We build laser workstations to order, each for a single factory customer, and need an enclosed robotic laser cell of our own.
It will strip coatings from metal parts, with one operator loading by hand.

1. Volume: 25 cells a year. This is a premium product: safety and uptime come before cost, but tooling must pay back at that volume.
2. Class 1 to IEC 60825-1, also while a technician has the equipment area open.
3. The doors stay locked until beam and robot have stopped. The operator must be able to see in.
4. The walls stand within 2.5 x 4.7 m and everything stays under 3.4 m high. Doors, controls and connections may project, but no loading door may swing into the aisle.
5. The cell moves complete, at 5 t or less, by fork truck from the side or the front. Forks are 160 x 60 mm, set 1.0 to 1.2 m apart.
6. Loading opening: at least 900 mm wide and 1,600 mm high.
7. Work surface: at waist height, at least 1.5 x 0.75 m, carrying 2,000 N. The robot must reach both ends.
8. The robot carries 25 kg, tooling included, centred up to 150 mm out from the tool face, and repeats within 0.1 mm. The beam can reach any exposed side of a part. Our tools fit ISO 9409-1-50-4-M6.
9. First parts: turned sleeves and studs, 25 to 45 mm across, up to 2 kg. The beam covers 200 x 200 mm in one setting.
10. Our 1 kW pulsed fibre laser and its chiller go inside.
11. Filtered extraction changes the working air at least 50 times an hour. A fire is detected and damped unattended.
12. Site supply: 480 V three-phase, 110 A, and air at 5.5 bar.
13. We must be able to remake every structural part, the robot's included, for 15 years. Motors, gear units and controls may be catalogue goods.

## Design

**Where the beam goes**

The first choice is what moves, the part or the beam. If the robot carries the scanner, the fibre has to follow six joints, and the underside of a part on the table is never seen. So the robot carries the part and the scanner hangs still. The f 420 lens with the beam swung 17° each way gives 420 x 0.297 = 125 mm either side of centre, a field of 250 mm.

I hang the scanner from the beam above the bulkhead, the wall between the chamber in front and the equipment bay behind. Fibre and mirror leads then cross only one wall. The price is that the focus lies about 1.16 m behind the table's rear edge, away from the extraction grate. I return to that at the end.

**A cabin lowered over its contents**

The cabin is 2,200 x 4,200 x 3,000 mm. One welded body would mean threading a 260 kg extractor and the robot in between posts. Instead the base is one weldment and the frame another. The equipment goes on to an open deck by crane, then the frame comes down over it and takes 20 M10 bolts.

The base has fork tubes in two layers. The lengthwise pair is 240 x 80 mm inside at 1,110 mm centres. The crosswise pair above is 210 x 90 mm inside at 1,030 mm. In a side lift the rear overhangs by 1.65 m. With 4.5 t spread evenly that is 10.5 kN/m x 1.65²/2 = 14.3 kN·m. The two long tubes alone would see about 67 MPa, and S235 yields at 235.

At 25 a year no press tool pays. The walls are 2 mm sheet, laser-cut and folded into pans, with M6 screws through their flanges into deck and beams. The frame is sawn steel tube.

**No straight way out for light**

A hinged leaf 720 mm wide would sweep the aisle, so two leaves slide apart. Each open leaf stands 165 mm past the cabin's corner, where a plain wall track has nothing to hold it. Three-member telescopic slides, above and below, solve that: the middle member travels half of the leaf's 539 mm.

Rubber seals close the centre joint towards the aisle. But behind them a slot 12 mm wide runs open to the leaves' top and bottom edges, and since the lower wall rails start 165 mm from the centre, 5 mm stay open there between slide and sill. A straight ray can leave by either, so both need soft lips before the light survey. At the outer edge a steel strip on the jamb stands inside the leaf's flange, lapping it by 15 mm with a 4 mm gap, so air passes but a straight ray does not. A strip that stopped well short of the slides would leave 40 mm open above the sill. So it runs from 5 mm below the sill's top to 16 mm below the lintel, and clears the moving slides by 3 mm at both ends. Behind the slides there are only 5 mm, too little to lap the flange. A soft lip must close what is left at both ends, with the grooves at the rounded edges of sill and lintel, before the light survey, which must look hardest there. It rubs on the slides, so its shape and wear have to be worked out. The same trick guards the two middle service doors: the chamber's own liner stays in place when one opens, and strips on the posts lap its edges by 20 mm. The two rear ones open only on to the bay, behind the bulkhead. All four need a key but no interlock.

Each sliding leaf has a guard lock with a 12 mm bolt that holds 2 kN. The safety controller opens the laser's interlock and the robot's stop input. The panes are 6 mm green filter acrylic, held in foam tape that leaves room for thermal growth.

The console hangs from a swing arm on the front wall. Its wall joint clears the leaves' tops by about 20 mm, so the doors slide underneath.

**A robot we can remake**

A catalogue arm would be less work, but it fails the 15-year need. I design the structure and buy servo motors, reducers and controller.

The far end of the table's centre line is 1,662 mm from the first axis. An 840 mm upper arm, an 890 mm forearm offset by 215 mm and a 75 mm shoulder offset reach 1,831 mm to the wrist centre.

The worst holding case is the arm stretched level, with 25 kg centred 240 mm beyond the wrist axis:

- J2: the load gives 245 N x 2.00 m = 490 N·m, and the links, by estimated masses, about 620. That makes 1,110 against 1,240 rated (11.9 N·m x 130 x 0.8 efficiency).
- J3: about 400 N·m against 420 rated.
- J4 and J5: 245 x 0.24 = 59 N·m, plus about 1 for the wrist, against 66.
- J6: its rated 32 N·m holds the load up to 130 mm off the axis. With the load also 150 mm out from the tool face, J4 and J5 allow only about 110 mm.
- J1 lifts nothing. Its 1,500 N·m peak swings the stretched arm, roughly 190 kg·m², at 8 rad/s².

Foot and turret are sand-cast iron, where weight costs the drives least. Upper arm, elbow and forearm are sand-cast A356. An iron upper arm would add some 165 N·m at J2 and take it past its rating. Patterns suit 25 a year, and dies don't. Casting asks for draft, 4 mm or more of stock on machined faces and even walls: mostly 10 mm in the upper arm, with 140 mm windows at the hubs for the core. In the forearm, J3's whole 900 N·m peak over roughly 130 cm³ of section modulus is 7 MPa.

Leads run inside where they can. J1's reducer is hollow. So is J4's, which puts its motor 45 mm to the side on a 30:42 gear pair. That pair's 0.15 mm backlash, at a 26 mm radius and behind 50:1, moves a point 240 mm off axis by 0.03 mm. J5's motor sits back in the forearm and drives by belt, which keeps the wrist narrow. Cheeks and wrist housing are milled 6061, and the covers are printed nylon.

The bought gripper opens to 52 mm and closes to 12. With 400 N per jaw and friction of 0.15 it holds 120 N, six times a 2 kg part.

**Table, air and services**

The grate is 20 mm aluminium over a folded plenum. With 2,000 N at mid-span on a 440 mm width, its bars see about 22 MPa and sag 2 mm. Two 100 mm branches meet in a drum, and a 150 mm duct leads to the extractor. A heat sensor, two mist nozzles and an 11.5 L tank are meant to deal with fire. A power meter sits in the scanner's field, past the focus.

**Building and servicing**

The order is base, riser, bulkhead, bay equipment, ducts and table, then the robot, built on the bench. Next come frame, scanner, walls, liners, roof, doors and console. Many wall screws go in through the open roof, so the roof goes on after the walls. Afterwards the four lift-off side doors give access, and the control cabinet opens towards one of them.

**Against the brief**

- Volume: the processes need no press tools or casting dies. Cost: not costed, so whether the patterns pay back has still to be worked out.
- Class 1: not met until the soft lips at the door slides and the centre joint are in, then to be tested by a light survey, with the service doors shut and open. The panes' optical density and their resistance to a direct hit need proof.
- Locking: provided, with stop times to be tested. View: not met yet. Two windows of 456 x 976 mm look in, but the chamber gets light only through its green panes and needs a lamp.
- Size: met, 2.2 x 4.2 m at the walls and 3.0 m high. No loading door swings.
- Mass: estimated at 4.5 t, to be weighed. The forks fit both ways. From the front the truck must stay clear of the door handles, which puts the load centre well over 2 m out, so that lift needs long forks and a truck rated for it. Forks of 160 x 60 mm would see 22 kN x 2.2 m over 96 cm³, about 500 MPa each, far too much for the usual threefold margin. The front lift isn't met until stronger forks are agreed with the buyer and the tubes fitted to them. From the side the same forks would see about 260 MPa, which their maker must approve.
- Opening: met, 1,074 mm between the seals and 1,817 mm under the upper slides. But 233 mm of the tray's width sits behind the open left leaf, which makes loading awkward. The tray must move 300 mm to the right, where its screws meet the grate's bars again.
- Work surface: met, 1.76 x 0.9 m, 835 mm up, at 2,000 N. The robot reaches both ends on the centre line, but not the front right corner with the gripper pointing down.
- Payload: to be tested. Holding at full stretch is within every rating by the estimated masses, but J3 has only about 5% in hand, so its links must be weighed and, if they are heavier, its motor enlarged. Full speed turns J2's motor at 4,550 rpm and J6's at 6,000, while their power and torque imply about 2,000 and 2,400 rated, so the top speed may be out of reach. It must be set from the motors' torque curves, then tested. The gripper is for light parts only.
- Reaching any exposed side: six axes allow it, to be proved part by part. Repeatability: to be tested. Tool flange: met, with four M6 on a 50 mm circle and a 31.5 mm pilot.
- First parts and field: met, 12 to 52 mm grip and 250 x 250 mm.
- Laser and chiller: both fit in the bay. The fibre's tightest bend is about 185 mm, to be agreed with its supplier.
- Air: 12,750 L/min through about 11.5 m³ is 66 changes an hour at the extractor's rating. The flow is to be tested, since fresh air has no inlet of its own and comes in through the baffled gaps. The soft lips will narrow these, so an inlet with a light trap has to be sized. Capture at the focus, so far from the grate, is the layout's weakest point and must be tested with smoke. The focus needs an intake of its own, branched off the main duct below it; that takes air from the grate, so the split has to be worked out. The mist must be tested too, and whether the heat sensor, low on the bulkhead near the focus, notices a fire on the table; if not, the table needs its own.
- Supply: met for power and air. The loads add up to about 24 kW, or 29 A before power factor, against 110 A, and the gripper works at 5.5 bar. But the chiller is cooled through two water valves on the right rear door, and the brief lists no water. The buyer must be asked for it, or the chiller be air-cooled and the bay vented.
- Spares: met for frame, walls, door leaves and the robot's links, which are cut, folded, cast or machined from drawings. Door slides, hinges, console swivels and levelling feet are bought, so they need a second source or a stock.

Two more weak spots are in the robot. Its six axes have no hard stops, and it can reach walls, ceiling and itself, so everything rests on the controller's safe position limits. J1, J2 and J3 must get hard stops that halt the loaded arm from full speed; their places, and the range they cost, have to be worked out. They can't spare the doors, which stand nearer to the first axis than the table's far end does, so those still rest on the position limits alone, whose stopping distance at full speed must be proved. The upper arm may have shrinkage voids in two stretches of plain wall far from the risers, so I X-ray the first casting. I estimate about 70 MPa in its shoulder under J1's peak, still to be tested. As-cast A356 yields near 85, which would leave a thin margin. So the upper arm is heat-treated to T6 before machining, which lifts the yield to about 165 MPa; its fatigue life under repeated starts has still to be worked out. J1's hard stop must give way over well more than 20°: within 20°, the 1,280 J of the stretched arm at 210°/s would mean 3,700 N·m, and about 170 MPa in that shoulder.

For the buyer: the model that follows doesn't yet have the soft lips at the door slides and the centre joint, the intake at the focus, the air inlet, the chamber lamp, the tray's new place or the robot's hard stops. All of them hold up its release, as do the chiller's water and the front lift.

design.py (build123d, millimetres) builds the pieces and their assembly, and ends with product, the parts list, where each made piece names the folder of its shop programs. Part 1 of 6:

FILE: design.py
"""Enclosed robotic laser ablation cell: cabin, sliding doors, swing-arm console, downdraft table, scanner and six-axis arm."""

import functools
import math
from bisect import bisect
from collections import namedtuple
from itertools import accumulate, combinations, pairwise

from build123d import *


# ---------------------------------------------------------------- materials, finishes, standards

STEEL, SHEET_STEEL, STAINLESS = "mild steel S235", "steel DC01", "stainless steel 304"
ALU, ALU_SHEET, ALU_PROFILE, ALU_CAST, IRON = "aluminium 6061-T6", "aluminium 5052-H32", "aluminium 6063-T6", "aluminium A356", "cast iron"
DARK, FRAME_DARK, LIGHT, WHITE = "#505153 paint", "#2c3033 paint", "#e6e7e5 paint", "#f4f4f2 paint"
GREY, ORANGE, BLACK, BLACK_PLASTIC = "#8e9194 paint", "#f7941e paint", "#1b1b1d paint", "#1b1b1d plastic"
BRIGHT, FILTER_GREEN = "aluminium", "#0f7a22 clear"

PITCH = {3: 0.5, 4: 0.7, 5: 0.8, 6: 1, 8: 1.25, 10: 1.5, 12: 1.75, 16: 2, 20: 2.5}
CLEARANCE = {3: 3.4, 4: 4.5, 4.8: 5.5, 5: 5.5, 6: 6.6, 8: 9, 10: 11, 12: 13.5, 16: 17.5}
CAP_HEAD = {3: 5.5, 4: 7, 5: 8.5, 6: 10, 8: 13, 10: 16, 12: 18, 16: 24}  # ISO 4762
BUTTON_HEAD = {4: (7.6, 2.2), 5: (9.5, 2.75), 6: (10.5, 3.3), 8: (14, 4.4)}  # ISO 7380
SUNK_HEAD = 2.24  # ISO 10642, times d
TAPPING_PILOT = 3.8
CAP, BUTTON, SUNK, GRUB, TAPPING = "ISO4762", "ISO7380", "ISO10642", "ISO4026", "TAPPING"
FINE_22, FINE_22_NUT = ([{"male": outside, "d": 22, "pitch": 1, "from": (0, 0, 0), "to": (0, 0, -length)}] for outside, length in ((True, 14), (False, 8)))  # M22 x 1, of panel fittings
FIT = 0.04  # play of a pilot in its bore
PRESS, SLIP, GLUE_PLAY = 0.02, 0.03, 0.1
WELD_GAP = 0.6
# Every screw of arm, scanner, doors and console is set with medium thread locker

X, Y, Z = Vector(1, 0, 0), Vector(0, 1, 0), Vector(0, 0, 1)
STANDING, HANGING = (Align.CENTER, Align.CENTER, Align.MIN), (Align.CENTER, Align.CENTER, Align.MAX)
HERE, FLIP, SIDES = Location(), Rot(180, 0, 0), (-1, 1)

# ---------------------------------------------------------------- the parts list

PIECES, PLACES, BODY_OF, SHAPES = {}, {}, {}, {}
Screws = namedtuple("Screws", "d length seats")


def listed(name, entry, at, body):
    """Enters a piece in the parts list, with the place and the body of each copy."""
    PIECES[name] = entry
    PLACES[name] = at if isinstance(at, list) else [at]
    BODY_OF[name] = body if isinstance(body, list) else [body] * len(PLACES[name])

    def enter(make):
        SHAPES[name] = make
        return make

    return enter


def made(name, material, finish, at, body="cabin", **more):
    return listed(name, {"folder": name.lower().replace(" ", "_"), "material": material, "finish": finish, **more}, at, body)


def bought(name, what, finish, grams, at, body="cabin", **more):
    return listed(name, {"bought": what, "finish": finish, "grams": grams, **more}, at, body)


def screws(name, kind, d, length, seats, body="cabin", **more):
    """A set of like screws. A seat lies under the head, with z toward the driver."""
    size = f"{d}x{length}" if kind == TAPPING else f"M{d}x{length}"
    if isinstance(body, list):
        body = [b for b in body for _ in range(len(seats) // len(body))]
    listed(name, {"bought": f"{kind} {size}", **more}, seats, body)(lambda: make_screw(kind, d, length))
    return Screws(d, length, seats)


@functools.cache
def copies(name):
    shape = SHAPES[name]()
    return [at * shape for at in PLACES[name]]


def female(d, seats, start, end):
    """The tapped holes of a bought unit, between two depths under each seat."""
    return [{"male": False, "d": d, "pitch": PITCH[d], "from": tuple((s * Pos(0, 0, -start)).position), "to": tuple((s * Pos(0, 0, -end)).position)} for s in seats]


def male(d, length):
    return [{"male": True, "d": d, "pitch": PITCH[d], "from": (0, 0, 0), "to": (0, 0, -length)}]


# ---------------------------------------------------------------- places and patterns


def facing(at, out, along=None):
    """A place at a point, with z along out and x along along."""
    return Location(Plane(at, x_dir=along, z_dir=out))


ACROSS, ALONG = facing((0, 0, 0), Y, X), facing((0, 0, 0), X, Y)  # z along a frame's y, and along its x


def on(frames, points, z=0, flip=False):
    """Seats at points of the plane z of each frame; flipped, they are driven from below."""
    frames = frames if isinstance(frames, list) else [frames]
    return [f * Pos(x, y, z) * (FLIP if flip else HERE) for f in frames for x, y in points]


def polar(r, angle):
    return r * math.cos(math.radians(angle)), r * math.sin(math.radians(angle))


def bolt_circle(count, d, start=None):
    start = 180 / count if start is None else start
    return [polar(d / 2, start + 360 * k / count) for k in range(count)]


def corners(w, h):
    return [(i * w / 2, j * h / 2) for i in SIDES for j in SIDES]


def pair(w):
    return [(-w / 2, 0), (w / 2, 0)]


def radial(count, d, z, start=0):
    return [Rot(0, 0, start + 360 * k / count) * facing((d / 2, 0, z), X) for k in range(count)]


def seen_from(place, seats):
    return [place.inverse() * s for s in seats]


# ---------------------------------------------------------------- features, used inside BuildPart


def block(x0, x1, y0, y1, z0, z1, mode=Mode.ADD):
    with Locations(((x0 + x1) / 2, (y0 + y1) / 2, (z0 + z1) / 2)):
        Box(abs(x1 - x0), abs(y1 - y0), abs(z1 - z0), mode=mode)


def disc(d, z0, z1, at=HERE, mode=Mode.ADD):
    with Locations(at * Pos(0, 0, min(z0, z1))):
        Cylinder(d / 2, abs(z1 - z0), align=STANDING, mode=mode)


def bore(d, z0, z1, at=HERE):
    disc(d, z0, z1, at, Mode.SUBTRACT)


def cone(d0, d1, z0, z1, at=HERE, mode=Mode.ADD):
    with Locations(at * Pos(0, 0, z0)):
        Cone(d0 / 2, d1 / 2, z1 - z0, align=STANDING, mode=mode)


def slab(w, h, r, z0, z1, at=HERE, taper=0, mode=Mode.ADD):
    """A rectangle with round corners, extruded."""
    with BuildSketch(Plane(at * Pos(0, 0, z0))) as outline:
        RectangleRounded(w, h, r)
    extrude(outline.sketch, z1 - z0, taper=taper, mode=mode)


def prism(points, z0, z1, at=HERE, r=0, mode=Mode.ADD):
    with BuildSketch(Plane(at * Pos(0, 0, z0))) as outline:
        Polygon(*points, align=None)
        if r:
            fillet(outline.vertices(), r)
    extrude(outline.sketch, z1 - z0, dir=Plane(at).z_dir, mode=mode)


def turned(profile, at=HERE, rounds=(), mode=Mode.ADD):
    """A profile of (radius, z) points revolved about z; rounds lists (corner's number, radius)."""
    plane = Plane(at * Plane.XZ.location)
    with BuildSketch(plane) as half:
        Polygon(*profile, align=None)
        for k, r in rounds:
            fillet(half.vertices().sort_by_distance((*profile[k], 0))[0], r)
    revolve(half.sketch, Axis(plane.origin, plane.y_dir), mode=mode)


def holes(seats, d, depth, start=0):
    """Holes from start to depth under each seat."""
    with Locations(*[s * Pos(0, 0, -start) for s in seats]):
        Cylinder(d / 2, depth - start, align=HANGING, mode=Mode.SUBTRACT)


def clearance(fixing, place):
    holes(seen_from(place, fixing.seats), CLEARANCE[fixing.d], fixing.length)


def tapped(fixing, place):
    if fixing.d in PITCH:
        holes(seen_from(place, fixing.seats), fixing.d, fixing.length + 4 * PITCH[fixing.d])
    else:
        holes(seen_from(place, fixing.seats), TAPPING_PILOT, fixing.length)


def counterbored(fixing, place, depth, d=None):
    clearance(fixing, place)
    holes(seen_from(place, fixing.seats), d or CAP_HEAD[fixing.d] + 2, 0, -depth)


def countersunk(fixing, place):
    clearance(fixing, place)
    head = SUNK_HEAD * fixing.d
    with Locations(*seen_from(place, fixing.seats)):
        Cone(fixing.d / 2, head / 2, (head - fixing.d) / 2, align=HANGING, mode=Mode.SUBTRACT)


def hexagon(across, z0, z1, mode=Mode.ADD):
    with BuildSketch(Plane.XY.offset(z0)) as outline:
        RegularPolygon(across / 2, 6, major_radius=False)
    extrude(outline.sketch, z1 - z0, mode=mode)


def box_tube(w, h, wall, length):
    """A hollow section along z from 0."""
    slab(w, h, 2 * wall, 0, length)
    slab(w - 2 * wall, h - 2 * wall, wall, 0, length, mode=Mode.SUBTRACT)


def flange(start, out, length, height, t):
    """A right-angle flange that rises to height. Its bend, of inside radius t, begins at start, the middle of an edge's underside."""
    with BuildSketch(Plane(start, x_dir=out, z_dir=out.cross(Z))) as section:
        with Locations((0, 2 * t)):
            Circle(2 * t)
            Circle(t, mode=Mode.SUBTRACT)
        Rectangle(2 * t, 2 * t, align=Align.MIN, mode=Mode.INTERSECT)
        with Locations((t, 2 * t)):
            Rectangle(t, height - 2 * t, align=Align.MIN)
    extrude(section.sketch, length / 2, both=True)


def pan(w, h, t, left=0, right=0, bottom=0, top=0, spans=None):
    """A folded sheet of outside size w by h, its face on z = 0, with flanges of the given heights toward +z."""
    x0, x1, y0, y1 = (way * (size / 2 - 2 * t * bool(high)) for way, size, high in ((-1, w, left), (1, w, right), (-1, h, bottom), (1, h, top)))
    block(x0, x1, y0, y1, 0, t)
    xm, ym = (x0 + x1) / 2, (y0 + y1) / 2
    edges = {"left": (left, (x0, ym), -X, y1 - y0), "right": (right, (x1, ym), X, y1 - y0), "bottom": (bottom, (xm, y0), -Y, x1 - x0), "top": (top, (xm, y1), Y, x1 - x0)}
    for side, (height, start, out, length) in edges.items():
        if height:
            flange(start, out, (spans or {}).get(side, length), height, t)


def sleeve(d, hole, z0, z1):
    with BuildPart() as part:
        disc(d, z0, z1)
        bore(hole, z0, z1)
    return part.part


def flange_nuts(name, seats, body):
    """Nuts that bite into their seat, and need no spanner."""

    @bought(name, "DIN 6923 serrated flange nut M5", "zinc steel", 2, seats, body, threads=female(5, [FLIP], 0, 5))
    def make_flange_nut():
        with BuildPart() as nut:
            disc(11.8, 0, 1)
            hexagon(8, 1, 5)
            bore(5, 0, 5)
        return nut.part


@functools.cache
def make_screw(kind, d, length):
    with BuildPart() as screw:
        if kind == TAPPING:
            turned([(0, -length), (0.5, -length), (d / 2, 0.8 * d - length), (d / 2, 0), (0.95 * d, 0), (0.95 * d, 0.48 * d), (0.63 * d, 0.83 * d), (0, 0.83 * d)])
            return screw.part
        disc(d, -length, 0)
        top, key = 0, 0.55 * d
        if kind == CAP:
            top, key = d, 0.8 * d
            disc(CAP_HEAD[d], 0, top)
        elif kind == BUTTON:
            head, top = BUTTON_HEAD[d]
            turned([(0, 0), (head / 2, 0), (head / 2, top / 5), (0.36 * head, 0.75 * top), (0.22 * head, top), (0, top)])
        elif kind == SUNK:
            cone(d, SUNK_HEAD * d, -(SUNK_HEAD - 1) * d / 2, 0)
        with BuildSketch(Plane.XY.offset(top)):
            RegularPolygon(key / 2, 6, major_radius=False)
        extrude(amount=-0.4 * d, mode=Mode.SUBTRACT)
    return screw.part


# ---------------------------------------------------------------- sculpted bodies


def cross_section(x, y0, y1, z0, z1, n, mid, slope, side):
    """The outline across X at x: y0 to y1 wide at height mid, z0 to z1 high. n: 2 an ellipse, 3 full, 6 nearly square; (above, below) if they differ. Both halves lean in from mid by slope, the draft."""
    y, half, edges = (y0 + y1) / 2, (y1 - y0) / 2, []
    for high, power in zip((z1 - mid, z0 - mid), n if isinstance(n, tuple) else (n, n)):
        if abs(high) < 1e-6:
            edges.append(Edge.make_line((x, y1, mid), (x, y0, mid)))
            continue
        lean = min(slope * abs(high), 0.6 * half)
        turns = [k * math.pi / 400 for k in range(401)]
        rise = [abs(math.sin(t)) ** (2 / power) if 0 < k < 400 else 0 for k, t in enumerate(turns)]
        fine = [Vector(x, y + (half - lean * r) * math.copysign(abs(math.cos(t)) ** (2 / power), math.cos(t)), mid + high * r) for t, r in zip(turns, rise)]
        run = [0, *accumulate((b - a).length for a, b in zip(fine, fine[1:]))]
        spots = [(bisect(run, s := run[-1] * k / 12) - 1, s) for k in range(1, 12)]
        points = [fine[0], *(fine[i] + (fine[i + 1] - fine[i]) * ((s - run[i]) / (run[i + 1] - run[i])) for i, s in spots), fine[-1]]
        ways = [Vector(0, -lean, way * high).normalized() * (run[-1] / 12) for way in (1, -1)]
        edges.append(Edge.make_spline(points, ways, parameters=list(range(13)), scale=False))
    return Wire([edges[side < 0], Edge.make_line((x, y0, mid), (x, y1, mid))] if side else edges)


def rounded(s, depth, how):
    """Rows that close the end s over depth: a "dome", a barrel about "y" or "z" (which narrows at its tip, for draft), or "flat" with an edge of that radius."""
    x, y0, y1, z0, z1, n, mid = s
    y, out = (y0 + y1) / 2, []
    for f in (0.12, 0.2, 0.3, 0.4, 0.5, 0.6, 0.7, 0.8, 0.87, 0.93, 0.97, 0.99, 1):
        fy, fz = {"dome": (f, f), "y": (1, f), "z": (f, 1 - (1 - f) ** 4 * 1.3), "flat": (1, 1)}[how]
        edge = abs(depth) * (1 - f) * (how == "flat")
        out.append((x + depth * (1 - math.sqrt(1 - f * f)), y + (y0 - y) * fy + edge, y + (y1 - y) * fy - edge, mid + (z0 - mid) * fz + edge, mid + (z1 - mid) * fz - edge, n, mid))
    return out


def even(rows):
    """Rows at even steps, on curves that pass through the given ones and never overshoot them: a loft through uneven sections bulges."""
    flat = [(*r[:5], *(r[5] if isinstance(r[5], tuple) else (r[5], r[5])), r[6]) for r in rows]
    steps = [math.hypot(b[0] - a[0], max(abs(v - u) for u, v in zip(a[1:5], b[1:5]))) for a, b in zip(flat, flat[1:])]
    rates = [[(v - u) / h for u, v in zip(a, b)] for a, b, h in zip(flat, flat[1:], steps)]
    slopes = [rates[0], *([2 * p * q / (p + q) if p * q > 0 else 0 for p, q in zip(a, b)] for a, b in zip(rates, rates[1:])), rates[-1]]
    out, count = [], min(max(round(sum(steps) / 15), 20), 40)
    for i in range(count):
        s, k = i * sum(steps) / (count - 1), 0
        while k < len(steps) - 1 and s > steps[k]:
            s, k = s - steps[k], k + 1
        t, h = s / steps[k], steps[k]
        r = [(1 + 2 * t) * (1 - t) ** 2 * a + t * (1 - t) ** 2 * h * p + t * t * (3 - 2 * t) * b + t * t * (t - 1) * h * q for a, b, p, q in zip(flat[k], flat[k + 1], slopes[k], slopes[k + 1])]
        out.append((*r[:5], (r[5], r[6]), r[7]))
    return out


def laid(rows, wall, start, end, past):
    rows = [(*r[:5], r[5] if len(r) > 5 else 2.5, r[6] if len(r) > 6 else (r[3] + r[4]) / 2) for r in rows]
    if wall:
        slope = lambda k, i: (rows[min(k + 1, len(rows) - 1)][i] - rows[max(k - 1, 0)][i]) / (rows[min(k + 1, len(rows) - 1)][0] - rows[max(k - 1, 0)][0])
        rows = [(r[0], *(r[i] + wall * math.hypot(1, slope(k, i)) * (1 if i % 2 else -1) for i in range(1, 5)), *r[5:]) for k, r in enumerate(rows)]
    for way, how in ((1, start), (-1, end)):
        first, rest = (rows[0], rows[1:]) if way > 0 else (rows[-1], rows[-2::-1])
        first = (first[0] + way * (wall if how else -past * bool(wall)), *first[1:])
        rows = ((rounded(first, way * max(how[0] - wall, 1), how[1]) if how else [first]) + rest)[::way]
    return even(rows)


def sculpted(rows, wall=0.0, start=None, end=None, side=0, past=1.0, draft=1.5, at=Plane.XY):
    """A smooth solid along X through rows (x, y0, y1, z0, z1, n, mid); n and mid may be left off; mid = z0 (a flat bottom) is for solid bodies with square or dome ends only.
    start, end: (depth, "dome", "y", "z" or "flat") closes that end inside the first or last x, round or with an edge radius, and the next row lies further in than depth; None cuts it square and leaves it open.
    With wall: the room inside, which runs past an open end. side: 1 or -1 gives only what lies above or below mid; a room then reaches 1 past it, so that a half shell is the one less the other. at: where X, Y and Z lie."""
    rows = [(*r[:6], r[6] - side * bool(wall)) for r in laid(rows, wall, start, end, past)]
    near = [(rows[max(k - 1, 0)], rows[min(k + 1, len(rows) - 1)]) for k in range(len(rows))]
    steep = [min(math.hypot(1, max(abs(b[1] - a[1]), abs(b[2] - a[2])) / (b[0] - a[0])), 4) for a, b in near]
    return Solid.make_loft([at * cross_section(*r, math.tan(math.radians(draft)) * s, side) for r, s in zip(rows, steep)])


# ================================================================ the cabin

WIDTH, LENGTH, HEIGHT, DECK = 2200, 4200, 3000, 200
HALF = WIDTH / 2
T = 2  # sheet of all panels
EAVES, EAVES_TOP = 2300, 2480
WALL_H, WALL_Z = EAVES - DECK, (EAVES + DECK) / 2
CORNER, CORNER_R = 130, 50
SEAMS, SEAM_GAP = (1150, 2350, 3550), 12
SILL_H, LINTEL_H, BEAM_D, BEAM_Y, OPENING = 150, 120, 120, T, 1320
SILL_TOP, LINTEL = DECK + SILL_H, EAVES - LINTEL_H
DOOR_BEAMS_Z = (DECK + SILL_H / 2, LINTEL + LINTEL_H / 2)
BULKHEAD_Y, BULKHEAD_SEAM = 2402, 100
DRUM_X, DRUM_Z, MAIN_DUCT = -37, 410, 150  # the axis of fume drum and main duct


def upright(at, inward):
    """The place of a wall panel: its face at the point, its flanges inward, its y up."""
    return facing(at, inward, Z.cross(inward))


def lying(start, along, up=Z):
    """The place of a tube that runs from start, with its y up."""
    return facing(start, along, up.cross(along))


# ---------------------------------------------------------------- base: a weldment of tubes and 10 mm plate

PLATE, BASE_HALF, BASE_NOSE, BASE_FRONT, BASE_H = 10, 1090, 30, 160, DECK - 10
BASE_IN, BASE_SPLIT = BASE_HALF - PLATE, 2100  # the side plates are longer than the laser's table
FORK_X, FORK_W, FORK_H, FORK_WALL = 555, 250, 90, 5
SIDE_FORKS_Y, SIDE_FORK_W, SIDE_FORK_H = (1520, 2550), 220, BASE_H - FORK_H
CROSS_TUBES_Y = (700, 1330, 1760, 2900, 3750)  # the second and third carry the arm's riser
DECK_SEAMS = (5, 1480, 2900, LENGTH)
FEET_X, FOOT_BLOCK, FOOT_BLOCK_T, KEY_HOLE = 960, 70, 20, 22  # the feet stand under cross tubes, and are set with a key through the deck
JACK_COVER_W, JACK_COVER_H = 520, 92
ANCHOR_HOLES = [(side * x, z) for side in SIDES for x in (970, 1030) for z in (62, 135)]

FRONT_PLATE_AT = facing((0, BASE_FRONT + PLATE, 0), -Y, X)
JACK_COVER_AT = FRONT_PLATE_AT * Pos(0, JACK_COVER_H / 2 + 1, PLATE)
JACK_SCREWS = screws("Jack cover screw", BUTTON, 5, 10, on(JACK_COVER_AT, pair(JACK_COVER_W - 30), T), finish=DARK)
FEET_AT = [Pos(side * FEET_X, y, 0) for side in SIDES for y in CROSS_TUBES_Y[::2]]
KEY_HOLES = [at * Pos(0, 0, DECK) for at in FEET_AT]


def side_plates_at():
    return [facing((x, 0, 0), X, Y) for x in (-BASE_HALF, BASE_IN)]


def notch(middle, w, z0, z1):
    block(middle - w / 2, middle + w / 2, z0, z1, 0, PLATE, Mode.SUBTRACT)


@made("Fork tube", STEEL, BLACK, [lying((side * FORK_X, BASE_FRONT + PLATE, FORK_H / 2), Y) for side in SIDES])
def make_fork_tube():
    with BuildPart() as tube:
        box_tube(FORK_W, FORK_H, FORK_WALL, LENGTH - BASE_FRONT - 2 * PLATE)
    return tube.part


@made("Side fork tube", STEEL, BLACK, [lying((-BASE_IN, y, FORK_H + SIDE_FORK_H / 2), X) for y in SIDE_FORKS_Y])
def make_side_fork_tube():
    with BuildPart() as tube:
        box_tube(SIDE_FORK_W, SIDE_FORK_H, FORK_WALL, 2 * BASE_IN)
    return tube.part


@made("Cross tube", STEEL, DARK, [lying((-BASE_IN, y, FORK_H + SIDE_FORK_H / 2), X) for y in CROSS_TUBES_Y])
def make_cross_tube():
    with BuildPart() as tube:
        box_tube(SIDE_FORK_H, SIDE_FORK_H, FORK_WALL, 2 * BASE_IN)
        holes(seen_from(PLACES["Cross tube"][0], KEY_HOLES), KEY_HOLE, DECK)
    return tube.part


@made("Front side plate", STEEL, DARK, side_plates_at())
def make_front_side_plate():
    with BuildPart() as plate:
        prism([(BASE_FRONT - 40, 0), (BASE_SPLIT, 0), (BASE_SPLIT, BASE_H), (BASE_NOSE, BASE_H)], 0, PLATE)
        notch(SIDE_FORKS_Y[0], SIDE_FORK_W - 2 * FORK_WALL, FORK_H + FORK_WALL, BASE_H)
    return plate.part


@made("Rear side plate", STEEL, DARK, side_plates_at())
def make_rear_side_plate():
    with BuildPart() as plate:
        block(BASE_SPLIT, LENGTH, 0, BASE_H, 0, PLATE)
        notch(SIDE_FORKS_Y[1], SIDE_FORK_W - 2 * FORK_WALL, FORK_H + FORK_WALL, BASE_H)
    return plate.part


def end_plate():
    block(-BASE_IN, BASE_IN, 0, BASE_H, 0, PLATE)
    for side in SIDES:
        notch(side * FORK_X, FORK_W - 2 * FORK_WALL, 0, FORK_H - FORK_WALL)


@made("Front plate", STEEL, DARK, FRONT_PLATE_AT)
def make_front_plate():
    with BuildPart() as plate:
        end_plate()
        notch(0, JACK_COVER_W - 60, 0, JACK_COVER_H - 12)
        holes(on(HERE, ANCHOR_HOLES, PLATE), CLEARANCE[12], PLATE)
        tapped(JACK_SCREWS, FRONT_PLATE_AT)
    return plate.part


REAR_PLATE_AT = facing((0, LENGTH, 0), -Y, X)


@made("Rear plate", STEEL, DARK, REAR_PLATE_AT)
def make_rear_plate():
    with BuildPart() as plate:
        end_plate()
        tapped(WIREWAY_SCREWS, REAR_PLATE_AT)
    return plate.part


@made("Gusset", STEEL, DARK, [facing((side * FORK_X + way * (FORK_W + PLATE) / 2 - PLATE / 2, BASE_FRONT, 0), X, Y) for side in SIDES for way in SIDES])
def make_gusset():
    with BuildPart() as gusset:
        prism([(-12, 0), (0, 0), (0, BASE_H), (BASE_NOSE - BASE_FRONT, BASE_H)], 0, PLATE)
    return gusset.part


@made("Jack cover", SHEET_STEEL, DARK, JACK_COVER_AT)
def make_jack_cover():
    with BuildPart() as cover:
        slab(JACK_COVER_W, JACK_COVER_H, 3, 0, T)
        clearance(JACK_SCREWS, JACK_COVER_AT)
    return cover.part


def deck_at(k):
    return Pos(0, (DECK_SEAMS[k] + DECK_SEAMS[k + 1]) / 2, BASE_H)


def deck(k):
    """A third of the floor, tapped for all that stands on it."""
    with BuildPart() as plate:
        Box(2 * BASE_HALF, DECK_SEAMS[k + 1] - DECK_SEAMS[k], PLATE, align=STANDING)
        for fixing in (POST_BOLTS, WALL_SCREWS, LINER_SCREWS, BULKHEAD_SCREWS, RISER_BOLTS, TABLE_BOLTS, SADDLE_SCREWS, VALVE_SCREWS, EARTH_SCREWS, *BAY_BOLTS):
            tapped(fixing, deck_at(k))
        holes(seen_from(deck_at(k), KEY_HOLES), KEY_HOLE, PLATE)
    return plate.part


@made("Front deck", STEEL, DARK, deck_at(0))
def make_front_deck():
    return deck(0)


@made("Middle deck", STEEL, DARK, deck_at(1))
def make_middle_deck():
    return deck(1)


@made("Rear deck", STEEL, DARK, deck_at(2))
def make_rear_deck():
    return deck(2)


@made("Foot block", STEEL, DARK, [at * Pos(0, 0, FORK_H - FOOT_BLOCK_T) for at in FEET_AT])
def make_foot_block():
    with BuildPart() as plate:
        Box(FOOT_BLOCK, FOOT_BLOCK, FOOT_BLOCK_T, align=STANDING)
        bore(20, 0, FOOT_BLOCK_T)
    return plate.part


@bought("Levelling foot", "levelling foot 80, M20 x 80, 25 kN, with hexagon socket", "zinc steel", 650, [at * Pos(0, 0, 110) for at in FEET_AT], threads=male(20, 80))
def make_levelling_foot():
    with BuildPart() as foot:
        turned([(0, 0), (10, 0), (10, -80), (15, -80), (15, -92), (40, -102), (40, -110), (0, -110)])
        hexagon(10, -10, 0, Mode.SUBTRACT)
    return foot.part


# ---------------------------------------------------------------- frame: a weldment, bolted to the deck

POST, POST_WALL, POST_X, BEAM_WALL = 80, 4, 1018, 6  # the beams are tapped M6
POSTS_Y = (BEAM_Y + BEAM_D + POST / 2, *SEAMS, LENGTH - 82)
POST_FOOT, POST_BOLT_X = 140, 946
SILL_HALF, EAVES_OUT, EAVES_FRONT, EAVES_REAR = 1045, HALF - 3, 52, LENGTH - 3
EAVES_H, EAVES_X, EAVES_Z = EAVES_TOP - EAVES, EAVES_OUT - BEAM_D / 2, (EAVES + EAVES_TOP) / 2
EAVES_IN, BULKHEAD_BEAM_Y = EAVES_OUT - BEAM_D, BULKHEAD_Y + 28
PENDANT_X, PENDANT_WALL = 860, 8

POST_BOLTS = screws("Post bolt", CAP, 10, 20, [Pos(side * POST_BOLT_X, y + way * 20, DECK + PLATE) for side in SIDES for y in POSTS_Y for way in SIDES])
SILL_AT, LINTEL_AT = (lying((-SILL_HALF, BEAM_Y + BEAM_D / 2, z), X) for z in DOOR_BEAMS_Z)
JAMBS_AT = [Pos(side * (OPENING + POST) / 2, BEAM_Y + POST / 2, SILL_TOP) for side in SIDES]
EAVES_AT = [lying((side * EAVES_X, EAVES_FRONT, EAVES_Z), Y) for side in SIDES]
REAR_BEAM_AT = lying((-EAVES_OUT, EAVES_REAR - BEAM_D / 2, EAVES_Z), X)
BULKHEAD_BEAM_AT = lying((-EAVES_IN, BULKHEAD_BEAM_Y, EAVES_Z), X)
ROOF_BEAMS_AT = [lying((-EAVES_IN, y, EAVES_TOP - POST / 2), X) for y in (SEAMS[0], SEAMS[2])]
PENDANT_POST_AT = Pos(PENDANT_X + 10, BEAM_Y + 50, EAVES)


@made("Post foot", STEEL, FRAME_DARK, [Pos(side * (POST_X + POST / 2 - POST_FOOT / 2), y, DECK) * Rot(0, 0, 90 - 90 * side) for side in SIDES for y in POSTS_Y])
def make_post_foot():
    with BuildPart() as plate:
        Box(POST_FOOT, POST, PLATE, align=STANDING)
        clearance(POST_BOLTS, PLACES["Post foot"][0])
    return plate.part


@made("Post", STEEL, FRAME_DARK, [Pos(side * POST_X, y, DECK + PLATE) for side in SIDES for y in POSTS_Y])
def make_post():
    with BuildPart() as post:
        box_tube(POST, POST, POST_WALL, WALL_H - PLATE)
    return post.part


def door_beam(at, high, *fixings):
    with BuildPart() as beam:
        box_tube(BEAM_D, high, BEAM_WALL, 2 * SILL_HALF)
        for fixing in (WALL_SCREWS, JAMB_LINER_SCREWS, CORNER_SCREWS, RAIL_SCREWS, *fixings):
            tapped(fixing, at)
    return beam.part


@made("Sill", STEEL, DARK, SILL_AT)
def make_sill():
    return door_beam(SILL_AT, SILL_H, STOP_SCREWS)


@made("Lintel", STEEL, DARK, LINTEL_AT)
def make_lintel():
    return door_beam(LINTEL_AT, LINTEL_H, HEADER_SCREWS, LOCK_SCREWS)


@made("Jamb", STEEL, DARK, JAMBS_AT)
def make_jamb():
    with BuildPart() as jamb:
        box_tube(POST, POST, POST_WALL, LINTEL - SILL_TOP)
    return jamb.part


def mitre(at, side):
    """Cuts a tube on the diagonal of the rear corner on that side."""
    corner, reach = Vector(side * EAVES_OUT, EAVES_REAR), 2 * BEAM_D
    beyond = -side * X if abs(Plane(at).z_dir.Y) > 0.5 else -Y
    across = Vector(side, 1) * reach
    waste = [corner + across, corner - across, corner + (beyond + (Y if beyond.X else side * X)) * reach]
    prism([(p.X, p.Y) for p in waste], EAVES - 1, EAVES_TOP + 1, at.inverse(), mode=Mode.SUBTRACT)


def eaves(k):
    with BuildPart() as beam:
        box_tube(BEAM_D, EAVES_H, BEAM_WALL, EAVES_REAR - EAVES_FRONT)
        mitre(EAVES_AT[k], SIDES[k])
        for fixing in (WALL_SCREWS, LINER_SCREWS, HEADER_SCREWS, CEILING_SCREWS, TRIM_SCREWS):
            tapped(fixing, EAVES_AT[k])
    return beam.part


@made("Left eaves", STEEL, DARK, EAVES_AT[0])
def make_left_eaves():
    return eaves(0)


@made("Right eaves", STEEL, DARK, EAVES_AT[1])
def make_right_eaves():
    return eaves(1)


@made("Rear beam", STEEL, DARK, REAR_BEAM_AT)
def make_rear_beam():
    with BuildPart() as beam:
        box_tube(BEAM_D, EAVES_H, BEAM_WALL, 2 * EAVES_OUT)
        for side in SIDES:
            mitre(REAR_BEAM_AT, side)
        tapped(WALL_SCREWS, REAR_BEAM_AT)
        tapped(HEADER_SCREWS, REAR_BEAM_AT)
    return beam.part


@made("Bulkhead beam", STEEL, WHITE, BULKHEAD_BEAM_AT)
def make_bulkhead_beam():
    with BuildPart() as beam:
        box_tube(BEAM_D, EAVES_H, BEAM_WALL, 2 * EAVES_IN)
        tapped(BULKHEAD_SCREWS, BULKHEAD_BEAM_AT)
        tapped(HANGER_SCREWS, BULKHEAD_BEAM_AT)
    return beam.part


def roof_beam(wall, *seats):
    with BuildPart() as beam:
        box_tube(POST, POST, wall, 2 * EAVES_IN)
        for seat in seats:
            holes(seen_from(ROOF_BEAMS_AT[0], [seat]), 6, 12)
    return beam.part


@made("Chamber beam", STEEL, DARK, ROOF_BEAMS_AT[0])
def make_chamber_beam():
    return roof_beam(BEAM_WALL, *PLACES["Mist nozzle"])


@made("Bay beam", STEEL, DARK, ROOF_BEAMS_AT[1])
def make_bay_beam():
    return roof_beam(POST_WALL)


@made("Pendant post", STEEL, DARK, PENDANT_POST_AT)
def make_pendant_post():
    with BuildPart() as post:
        box_tube(200, 100, PENDANT_WALL, EAVES_H)
        tapped(WALL_JOINT_SCREWS, PENDANT_POST_AT)
        holes(seen_from(PENDANT_POST_AT, [WALL_JOINT_AT * facing((0, 0, 0), -Y)]), CONSOLE_CABLE_HOLE, BEAM_Y + PENDANT_WALL)
    return post.part


# ---------------------------------------------------------------- wall panels: folded pans, screwed from inside to deck and eaves

PANEL_D, PANEL_SCREW_IN = 40, 24
SWING_GAP, LATCH_GAP = 4, 9  # of a service door: above and below, and from the seam at its free edge
Panel = namedtuple("Panel", "w h at")


def side_panel(y0, y1, x=HALF):
    return Panel(y1 - y0, WALL_H, [upright((side * x, (y0 + y1) / 2, WALL_Z), -side * X) for side in SIDES])


def cross_panel(spans, y, inward, z0=DECK, z1=EAVES):
    return Panel(spans[0][1] - spans[0][0], z1 - z0, [upright(((x0 + x1) / 2, y, (z0 + z1) / 2), inward) for x0, x1 in spans])


def panel_seats(*panels):
    return [at * facing((i * round(0.3 * p.w, -1), j * (p.h / 2 - T), PANEL_SCREW_IN), -j * Y, Z) for p in panels for at in p.at for j in SIDES for i in SIDES]


def panel(p, fixing, k=0):
    pan(p.w, p.h, T, *[PANEL_D] * 4)
    clearance(fixing, p.at[k])


SIDE = side_panel(CORNER + 2, SEAMS[0] - SEAM_GAP / 2)
MID_DOOR, REAR_DOOR = (side_panel(y0 + LATCH_GAP, y1 - SEAM_GAP / 2)._replace(h=WALL_H - 2 * SWING_GAP) for y0, y1 in pairwise(SEAMS))
SERVICE_DOORS = ["left middle door", "left rear door", "right middle door", "right rear door"]
COLUMN = side_panel(SEAMS[2] + SEAM_GAP / 2, LENGTH)
BACK_HALF = HALF - PANEL_D - 2
BACK = cross_panel([(-BACK_HALF, -1), (1, BACK_HALF)], LENGTH, -Y)
FRONT_FROM, FRONT_TO = OPENING / 2 + POST + 2, HALF - CORNER - 2
FRONT = cross_panel([(-FRONT_TO, -FRONT_FROM), (FRONT_FROM, FRONT_TO)], 0, Y, SILL_TOP, LINTEL)
LINER_X = POST_X + POST / 2 - 2
BAFFLE_T, BAFFLE_D, BAFFLE_GAP = 5, 22, 4  # a strip that lets air round it, but no straight ray
BAFFLE_X = POST_X + POST / 2 - 2 * POST_WALL - BAFFLE_T  # on the flat of a post's side
REAR_LINER_X = BAFFLE_X - BAFFLE_GAP
FRONT_LINER, REAR_LINER = (side_panel(y0 + POST / 2 + 2, y1 - POST / 2 - 2, x) for (y0, y1), x in zip(pairwise(POSTS_Y), (LINER_X, REAR_LINER_X)))
JAMB_LINER_FROM, JAMB_LINER_TO, JAMB_LINER_D = (OPENING + POST) / 2, POST_X - POST / 2 + BAFFLE_D, BEAM_D - POST - 2
JAMB_LINER = cross_panel([(-JAMB_LINER_TO, -JAMB_LINER_FROM), (JAMB_LINER_FROM, JAMB_LINER_TO)], BEAM_Y + POST, Y, SILL_TOP, LINTEL)
LEFT_BULKHEAD = cross_panel([(-LINER_X, BULKHEAD_SEAM)], BULKHEAD_Y, Y)
RIGHT_BULKHEAD = cross_panel([(BULKHEAD_SEAM, LINER_X)], BULKHEAD_Y, Y)
WALL_SCREWS = screws("Wall screw", BUTTON, 6, 10, panel_seats(SIDE, COLUMN, BACK, FRONT))
LINER_SCREWS = screws("Liner screw", BUTTON, 6, 10, panel_seats(FRONT_LINER, REAR_LINER))
JAMB_LINER_SCREWS = screws("Jamb liner screw", BUTTON, 6, 10, panel_seats(JAMB_LINER))
BULKHEAD_SCREWS = screws("Bulkhead screw", BUTTON, 6, 10, panel_seats(LEFT_BULKHEAD, RIGHT_BULKHEAD))

# Fittings stand on a wall's outer face, with z outward and y up.
PULL_PITCH, PULL_Z, PULL_IN = 150, 1172, 115
SIDE_PULLS = [upright((side * HALF, y + PULL_IN, PULL_Z), side * X) for side in SIDES for y in SEAMS[:2]]
SERVICE_PLATE_AT, SERVICE_PLATE, SERVICE_PLATE_T = upright((HALF, 2910, 490), X), (740, 520), 3
REGULATORS_AT = [upright((HALF, 3610, z), X) for z in (970, 1405, 1840)]
COLUMN_PLATES_AT, COLUMN_PLATE, COLUMN_PLATE_T = [upright((HALF, 3900, z), X) for z in (435, 2230)], (520, 440), 5
SIDE_WINDOW_AT, SIDE_WINDOW = upright((T - HALF, 2940, 1695), X), corners(450, 360)
WIREWAY_AT, WIREWAY_L, WIREWAY_H, WIREWAY_D, WIREWAY_WALL = lying((500, LENGTH + 60, 165), X), 960, 180, 120, 3
SUPPLY_HOLE, SUPPLY_HOLE_D = facing((700, LENGTH, 228), Y), 34
AIR_HOLES, AIR_HOLE_D = on(REGULATORS_AT, [(65, 0)]), 14
MAINS_AT, MAINS_W, MAINS_POINTS = upright((1340, LENGTH + WIREWAY_D - WIREWAY_WALL, 195), -Y), 90, pair(60)
TRUNKING_L, TRUNKING_W, TRUNKING_H = 1000, 56, 44
TRUNKING_AT = [upright((side * (REAR_LINER_X - T), 1750, 2215), -side * X) for side in SIDES] + [upright((-420, BULKHEAD_Y, 1232), -Y)]
HEAT_SENSOR_AT, POWER_METER_AT = upright((-366, BULKHEAD_Y, 960), -Y), upright((-130, BULKHEAD_Y, 660), -Y)  # the meter lies in the scanner's field, past the focus
GLANDS = {"arm": (-500, 260, 42), "fibre": (740, 1550, 19), "scanner": (-152, 2150, 25), "meter": (-250, 660, 11), "sensor": (-366, 900, 11)}  # x, z, d
DUCT_HOLE, DUCT_HOLE_D = facing((DRUM_X, BULKHEAD_Y + T, DRUM_Z), Y), MAIN_DUCT + 10

SERVICE_SCREWS = screws("Service plate screw", TAPPING, 4.8, 9.5, on(SERVICE_PLATE_AT, corners(SERVICE_PLATE[0] - 40, SERVICE_PLATE[1] - 40), SERVICE_PLATE_T), "right rear door")
COUPLING_AT = SERVICE_PLATE_AT * Pos(0, 170, SERVICE_PLATE_T)
COUPLING_SCREWS = screws("Coupling screw", BUTTON, 5, 16, on(COUPLING_AT, pair(270), 5), "right rear door")
flange_nuts("Coupling nut", on(COUPLING_AT, pair(270), -SERVICE_PLATE_T, flip=True), "right rear door")
REGULATOR_SCREWS = screws("Regulator screw", TAPPING, 4.8, 9.5, on(REGULATORS_AT, [(0, -45), (0, 45)], 3))
COLUMN_PLATE_SCREWS = screws("Column plate screw", TAPPING, 4.8, 13, on(COLUMN_PLATES_AT, [(x, y) for x in (-110, 190) for y in (-150, 30)], COLUMN_PLATE_T))
WIREWAY_SCREWS = screws("Wireway screw", CAP, 8, 12, [facing((x, LENGTH + WIREWAY_WALL, 135), Y) for x in (560, 1020)])
MAINS_SCREWS = screws("Mains inlet screw", BUTTON, 5, 12, on(MAINS_AT, MAINS_POINTS, -WIREWAY_WALL, flip=True))
TRUNKING_SCREWS = screws("Trunking screw", TAPPING, 4.8, 9.5, on(TRUNKING_AT, pair(TRUNKING_L - 100), 2))
SENSOR_SCREWS = screws("Sensor screw", TAPPING, 4.8, 9.5, on(HEAT_SENSOR_AT, pair(64), 3) + on(POWER_METER_AT, pair(130), 3))


@made("Side panel", SHEET_STEEL, LIGHT, SIDE.at)
def make_side_panel():
    with BuildPart() as sheet:
        panel(SIDE, WALL_SCREWS)
    return sheet.part


def service_door(p, k):
    pan(p.w, p.h, T, *[PANEL_D] * 4)
    clearance(PULL_SCREWS, p.at[k])
    holes(seen_from(p.at[k], LATCHES_AT), LATCH_HOLE, T)


@made("Left middle door", SHEET_STEEL, LIGHT, MID_DOOR.at[0], "left middle door")
def make_left_middle_door():
    with BuildPart() as sheet:
        service_door(MID_DOOR, 0)
    return sheet.part


@made("Right middle door", SHEET_STEEL, LIGHT, MID_DOOR.at[1], "right middle door")
def make_right_middle_door():
    with BuildPart() as sheet:
        service_door(MID_DOOR, 1)
    return sheet.part


@made("Left rear door", SHEET_STEEL, LIGHT, REAR_DOOR.at[0], "left rear door")
def make_left_rear_door():
    with BuildPart() as sheet:
        service_door(REAR_DOOR, 0)
        prism(SIDE_WINDOW_OUTLINE, -T, 0, REAR_DOOR.at[0].inverse() * SIDE_WINDOW_AT, r=4, mode=Mode.SUBTRACT)
    return sheet.part


@made("Right rear door", SHEET_STEEL, LIGHT, REAR_DOOR.at[1], "right rear door")
def make_right_rear_door():
    with BuildPart() as sheet:
        service_door(REAR_DOOR, 1)
        slab(SERVICE_PLATE[0] - 90, SERVICE_PLATE[1] - 70, 10, -T, 0, REAR_DOOR.at[1].inverse() * SERVICE_PLATE_AT, mode=Mode.SUBTRACT)
        tapped(SERVICE_SCREWS, REAR_DOOR.at[1])
    return sheet.part


@made("Left column", SHEET_STEEL, DARK, COLUMN.at[0])
def make_left_column():
    with BuildPart() as sheet:
        panel(COLUMN, WALL_SCREWS)
    return sheet.part


@made("Right column", SHEET_STEEL, DARK, COLUMN.at[1])
def make_right_column():
    with BuildPart() as sheet:
        panel(COLUMN, WALL_SCREWS, 1)
        tapped(REGULATOR_SCREWS, COLUMN.at[1])
        tapped(COLUMN_PLATE_SCREWS, COLUMN.at[1])
        holes(seen_from(COLUMN.at[1], AIR_HOLES), AIR_HOLE_D, T)
    return sheet.part


@made("Left back panel", SHEET_STEEL, LIGHT, BACK.at[0])
def make_left_back_panel():
    with BuildPart() as sheet:
        panel(BACK, WALL_SCREWS)
    return sheet.part


@made("Right back panel", SHEET_STEEL, LIGHT, BACK.at[1])
def make_right_back_panel():
    with BuildPart() as sheet:
        panel(BACK, WALL_SCREWS, 1)
        holes(seen_from(BACK.at[1], [SUPPLY_HOLE]), SUPPLY_HOLE_D, T)
    return sheet.part


@made("Front panel", SHEET_STEEL, DARK, FRONT.at)
def make_front_panel():
    with BuildPart() as sheet:
        panel(FRONT, WALL_SCREWS)
    return sheet.part


@made("Front liner", ALU_SHEET, LIGHT, FRONT_LINER.at)
def make_front_liner():
    with BuildPart() as sheet:
        panel(FRONT_LINER, LINER_SCREWS)
    return sheet.part


@made("Rear liner", ALU_SHEET, LIGHT, REAR_LINER.at)
def make_rear_liner():
    with BuildPart() as sheet:
        panel(REAR_LINER, LINER_SCREWS)
        tapped(TRUNKING_SCREWS, REAR_LINER.at[0])
    return sheet.part


@made("Jamb liner", ALU_SHEET, LIGHT, JAMB_LINER.at)
def make_jamb_liner():
    """The front wall's inner skin: it laps jamb and post, and keeps the light off the seams of front panel and corner."""
    with BuildPart() as sheet:
        pan(JAMB_LINER.w, JAMB_LINER.h, T, *[JAMB_LINER_D] * 4)
        clearance(JAMB_LINER_SCREWS, JAMB_LINER.at[0])
    return sheet.part


@made("Liner baffle", STEEL, FRAME_DARK, [upright((side * BAFFLE_X, y + way * (POST + BAFFLE_D) / 2, WALL_Z), side * X) for side in SIDES for y, way in zip(SEAMS, (1, -1))])
def make_liner_baffle():
    """It stands on a post behind the rear liner's edge, which a service door lays bare."""
    with BuildPart() as strip:
        Box(BAFFLE_D, WALL_H, BAFFLE_T, align=STANDING)
    return strip.part


def bulkhead(p):
    with BuildPart() as sheet:
        panel(p, BULKHEAD_SCREWS)
        for x, z, d in GLANDS.values():
            holes(seen_from(p.at[0], [facing((x, BULKHEAD_Y, z), -Y)]), d, T)
        holes(seen_from(p.at[0], [DUCT_HOLE]), DUCT_HOLE_D, T)
        tapped(TRUNKING_SCREWS, p.at[0])
        tapped(SENSOR_SCREWS, p.at[0])
    return sheet.part


@made("Left bulkhead", SHEET_STEEL, WHITE, LEFT_BULKHEAD.at)
def make_left_bulkhead():
    return bulkhead(LEFT_BULKHEAD)


@made("Right bulkhead", SHEET_STEEL, WHITE, RIGHT_BULKHEAD.at)
def make_right_bulkhead():
    return bulkhead(RIGHT_BULKHEAD)


@bought("Bulkhead seal", "self-adhesive black foam strip 40 x 18", "black rubber", 60, [upright((side * POST_X, BULKHEAD_Y, WALL_Z), -Y) for side in SIDES], material="foam")
def make_bulkhead_seal():  # the post squeezes it to 12, and no light gets round the bulkhead
    with BuildPart() as strip:
        Box(40, WALL_H, 18, align=STANDING)
    return strip.part


@made("Service plate", SHEET_STEEL, LIGHT, SERVICE_PLATE_AT, "right rear door")
def make_service_plate():
    with BuildPart() as plate:
        slab(*SERVICE_PLATE, 8, 0, SERVICE_PLATE_T)
        clearance(SERVICE_SCREWS, SERVICE_PLATE_AT)
        clearance(COUPLING_SCREWS, SERVICE_PLATE_AT)
        holes(on(SERVICE_PLATE_AT.inverse() * COUPLING_AT, pair(120)), 24, 3)
    return plate.part


@bought("Water manifold", "cooling water manifold with two G1/2 ball valves", "#a9abae paint", 1400, COUPLING_AT, "right rear door")
def make_water_manifold():
    with BuildPart() as manifold:
        slab(300, 80, 8, 0, 5)
        slab(220, 60, 6, 5, 45)
        for at in on(HERE, pair(120)):
            disc(32, 45, 85, at)
            block(at.position.X - 6, at.position.X + 6, 0, 60, 60, 72)
            bore(15, 0, 85, at)
        clearance(COUPLING_SCREWS, COUPLING_AT)
    return manifold.part


@bought("Filter regulator", "air filter regulator G1/2 with gauge and bracket", "#b9bbbd paint", 650, REGULATORS_AT)
def make_filter_regulator():
    down = facing((0, 0, 62), -Y)
    with BuildPart() as regulator:
        slab(40, 115, 5, 0, 3)
        block(-18, 18, -22, 22, 3, 35)
        block(-32, 32, -30, 30, 32, 92)
        turned([(0, -85), (18, -85), (20, -30), (26, -30), (26, 135), (14, 150), (12, 250), (0, 250)], down)
        disc(14, 92, 118)
        disc(50, 112, 132)
        clearance(REGULATOR_SCREWS, REGULATORS_AT[0])
    return regulator.part


@made("Column plate", STEEL, DARK, COLUMN_PLATES_AT)
def make_column_plate():
    with BuildPart() as plate:
        slab(*COLUMN_PLATE, 8, 0, COLUMN_PLATE_T)
        clearance(COLUMN_PLATE_SCREWS, COLUMN_PLATES_AT[0])
    return plate.part


@made("Wireway", STEEL, "#6d7174 paint", WIREWAY_AT)
def make_wireway():
    with BuildPart() as tube:
        box_tube(WIREWAY_D, WIREWAY_H, WIREWAY_WALL, WIREWAY_L)
        clearance(WIREWAY_SCREWS, WIREWAY_AT)
        holes(seen_from(WIREWAY_AT, WIREWAY_SCREWS.seats), 22, -10, -WIREWAY_D)
        holes(seen_from(WIREWAY_AT, [SUPPLY_HOLE]), SUPPLY_HOLE_D + 8, 0, -5)
        clearance(MAINS_SCREWS, WIREWAY_AT)
    return tube.part


@bought("Mains inlet", "mains inlet terminal block 480 V 125 A, three phases and earth", "#8e9194 plastic", 600, MAINS_AT, threads=female(5, on(HERE, MAINS_POINTS, flip=True), 0, 12))
def make_mains_inlet():  # its earth terminal bonds the wireway through its foot
    with BuildPart() as terminals:
        slab(MAINS_W, 100, 3, 0, 50)
        holes(on(HERE, MAINS_POINTS, flip=True), 5, 12)
    return terminals.part

@made("Wireway flange", STEEL, "#a9abae paint", WIREWAY_AT * Pos(0, 0, WIREWAY_L))
def make_wireway_flange():
    with BuildPart() as plate:
        slab(WIREWAY_D + 60, WIREWAY_H + 10, 8, 0, COLUMN_PLATE_T)
        slab(WIREWAY_D - 2 * WIREWAY_WALL, WIREWAY_H - 2 * WIREWAY_WALL, WIREWAY_WALL, 0, COLUMN_PLATE_T, mode=Mode.SUBTRACT)
        holes(on(HERE, corners(WIREWAY_D + 32, WIREWAY_H - 60), COLUMN_PLATE_T), CLEARANCE[8], COLUMN_PLATE_T)
    return plate.part


@bought("Trunking", "PVC cable trunking 56 x 44", "#a5a7a8 plastic", 450, TRUNKING_AT)
def make_trunking():
    with BuildPart() as trunking:
        Box(TRUNKING_L, TRUNKING_W, TRUNKING_H, align=STANDING)
        block(-TRUNKING_L, TRUNKING_L, 2 - TRUNKING_W / 2, TRUNKING_W / 2 - 2, 2, TRUNKING_H - 2, Mode.SUBTRACT)
        counterbored(TRUNKING_SCREWS, TRUNKING_AT[0], TRUNKING_H, 12)
    return trunking.part


@bought("Heat sensor", "chamber heat sensor 24 V", "#8c8a7e plastic", 80, HEAT_SENSOR_AT)
def make_heat_sensor():
    with BuildPart() as sensor:
        slab(80, 40, 5, 0, 3)
        slab(44, 40, 5, 3, 26)
        clearance(SENSOR_SCREWS, HEAT_SENSOR_AT)
    return sensor.part


@bought("Power meter", "laser power meter 24 V 2 W, with reference target, for shots of 2000 J", BLACK, 1500, POWER_METER_AT)
def make_power_meter():
    with BuildPart() as meter:
        slab(150, 110, 6, 0, 3)
        slab(104, 104, 6, 3, 120)
        holes([facing((0, 52, 65), Y)], 60, 12)
        clearance(SENSOR_SCREWS, POWER_METER_AT)
    return meter.part


@bought("Mist nozzle", "water mist nozzle on swivel, M6 stud", WHITE, 120, [facing((x, SEAMS[0], EAVES_TOP - POST), -Z) for x in (-490, -380)], threads=male(6, 8))
def make_mist_nozzle():
    with BuildPart() as nozzle:
        disc(6, -8, 0)
        turned([(0, 0), (14, 0), (14, 24), (44, 34), (44, 52), (18, 62), (12, 84), (0, 84)], rounds=[(3, 6), (4, 6)])
    return nozzle.part


# ---------------------------------------------------------------- hinges and latches of the service doors
# A door hangs in the seam behind it, and lifts off when it stands open. A cam, turned with a key, holds it behind a hook on the post in front.

POST_FACE, HINGE_OUT, HINGE_Z, HINGE_D, HINGE_H, HINGE_PIN, HINGE_LEAF = POST_X + POST / 2, 2, (520, 1980), 12, 40, 7, 6
LATCH_IN, LATCH_Z, LATCH_HOLE, LATCH_GRIP, CAM_L, CAM_W, CAM_T, CAM_SQUARE, CAM_PLAY = PULL_IN, 1000, 22.3, 20, 34, 18, 4, 8, 0.5
HOOK_STEM, HOOK_LIP, HOOK_T = (24, 38), LATCH_IN - CAM_L + 12, 10
HINGE, LATCH = "weld-on lift-off flag hinge 12 x 80", "quarter-turn latch 22 mm with friction ring and square key, grip 20"
LATCHES = [f"{door} latch" for door in SERVICE_DOORS]

HINGES_AT = [facing((side * (HALF + HINGE_OUT), y, z), Z, side * X) for side in SIDES for y in SEAMS[1:] for z in HINGE_Z]
LATCHES_AT = [facing((side * HALF, y + LATCH_IN, LATCH_Z), side * X, -Y) for side in SIDES for y in SEAMS[:2]]
HOOKS_AT = [facing((side * POST_FACE, y, LATCH_Z - side * HOOK_T / 2), side * Z, side * X) for side in SIDES for y in SEAMS[:2]]
CAMS_AT = [at * Pos(0, 0, -LATCH_GRIP - CAM_T) for at in LATCHES_AT]
CAM_SCREWS = screws("Cam screw", BUTTON, 6, 10, [at * FLIP for at in CAMS_AT], LATCHES)


@bought("Hinge pin", f"{HINGE}, pin half", LIGHT, 115, HINGES_AT, material=STEEL)
def make_hinge_pin():
    with BuildPart() as half:
        disc(HINGE_D, -HINGE_H, 0)
        disc(HINGE_PIN, 0, 22)
        block(POST_FACE - HALF - HINGE_OUT, 0, -HINGE_LEAF / 2, HINGE_LEAF / 2, -HINGE_H, -1)
    return half.part


def hinge_socket(side):
    with BuildPart() as half:
        disc(HINGE_D, 0, HINGE_H)
        block(-34, -1, -side * SEAM_GAP / 2, side * (HINGE_LEAF - SEAM_GAP / 2), 1, HINGE_H)
        bore(HINGE_PIN + 0.2, 0, 24)
    return half.part


@bought("Left hinge socket", f"{HINGE}, left socket half", LIGHT, 85, HINGES_AT[:4], [door for door in SERVICE_DOORS[:2] for _ in HINGE_Z], material=STEEL)
def make_left_hinge_socket():
    return hinge_socket(-1)


@bought("Right hinge socket", f"{HINGE}, right socket half", LIGHT, 85, HINGES_AT[4:], [door for door in SERVICE_DOORS[2:] for _ in HINGE_Z], material=STEEL)
def make_right_hinge_socket():
    return hinge_socket(1)


@made("Latch hook", STEEL, FRAME_DARK, HOOKS_AT)
def make_latch_hook():
    """The door shuts on its end, and the cam turns in behind its lip."""
    (near, far), end, lip = HOOK_STEM, HALF - T - POST_FACE, HALF - LATCH_GRIP + CAM_PLAY - POST_FACE
    with BuildPart() as hook:
        prism([(0, near), (end, near), (end, far), (lip + HOOK_T, far), (lip + HOOK_T, HOOK_LIP), (lip, HOOK_LIP), (lip, far), (0, far)], 0, HOOK_T)
    return hook.part


@bought("Latch housing", LATCH, LIGHT, 35, LATCHES_AT, SERVICE_DOORS, threads=FINE_22)
def make_latch_housing():
    with BuildPart(mode=Mode.PRIVATE) as quarter:
        disc(19.6, -12.05, -5.95)
        block(-2, 10, -2, 10, -13, -5, Mode.INTERSECT)
    with BuildPart() as housing:
        turned([(0, -18), (11, -18), (11, 0), (14, 0), (13, 3), (0, 3)])
        bore(12.06, -18, 3)
        bore(16.2, -12.05, -5.95)
        add(quarter.part, mode=Mode.SUBTRACT)
    return housing.part


@bought("Latch insert", LATCH, LIGHT, 20, LATCHES_AT, LATCHES, threads=female(6, [Pos(0, 0, -LATCH_GRIP - CAM_T) * FLIP], 0.3, 12))
def make_latch_insert():
    with BuildPart() as insert:
        disc(12, -LATCH_GRIP, 3)
        disc(16, -12, -6)
        block(0, 9.3, -2, 2, -12, -6)
        slab(CAM_SQUARE, CAM_SQUARE, 1, 0.3 - LATCH_GRIP - CAM_T, -LATCH_GRIP)
        block(-3.5, 3.5, -3.5, 3.5, -3, 3, Mode.SUBTRACT)
        bore(6, -LATCH_GRIP - CAM_T, 12 - LATCH_GRIP - CAM_T)
    return insert.part


@bought("Latch nut", "ring nut M22 x 1", "zinc steel", 12, [at * Pos(0, 0, -T) for at in LATCHES_AT], SERVICE_DOORS, threads=FINE_22_NUT)
def make_latch_nut():
    return sleeve(30, 22, -8, 0)


@made("Latch cam", STAINLESS, "stainless steel", CAMS_AT, LATCHES)
def make_latch_cam():
    with BuildPart() as cam:
        slab(CAM_L + CAM_W / 2, CAM_W, 6, 0, CAM_T, Pos((CAM_L - CAM_W / 2) / 2, 0, 0))
        slab(CAM_SQUARE + 0.2, CAM_SQUARE + 0.2, 0.5, 0, CAM_T, mode=Mode.SUBTRACT)
    return cam.part


# ---------------------------------------------------------------- corner posts, header, ceiling and roof

HEADER_TOP, HEADER_D, HEADER_SCREW_IN, HEADER_SPLIT = HEIGHT - T, 60, 40, 2125  # the side is longer than the brake
HEADER_H, HEADER_Z = HEADER_TOP - EAVES_TOP, (HEADER_TOP + EAVES_TOP) / 2
FASCIA_H, FASCIA_W, FASCIA_FOOT, CROSS_SPAN = HEADER_TOP - EAVES, WIDTH - 2 * CORNER, 1460, WIDTH - 2 * HEADER_D - 10
FRONT_HEADER_L, REAR_HEADER_L = HEADER_SPLIT - CORNER_R, LENGTH - T - HEADER_SPLIT
ROOF_L, ROOF_SCREW_IN = LENGTH / 3, 34
CEILING_SEAMS, CEILING_HALF, CEILING_T = (BEAM_Y + BEAM_D, SEAMS[0], BULKHEAD_BEAM_Y), 1030, 1.5
APRON_H, APRON_W = EAVES_H + 40, 2 * (EAVES_IN - 1)  # the ceiling's front edge is folded down, and laps the back of the lintel
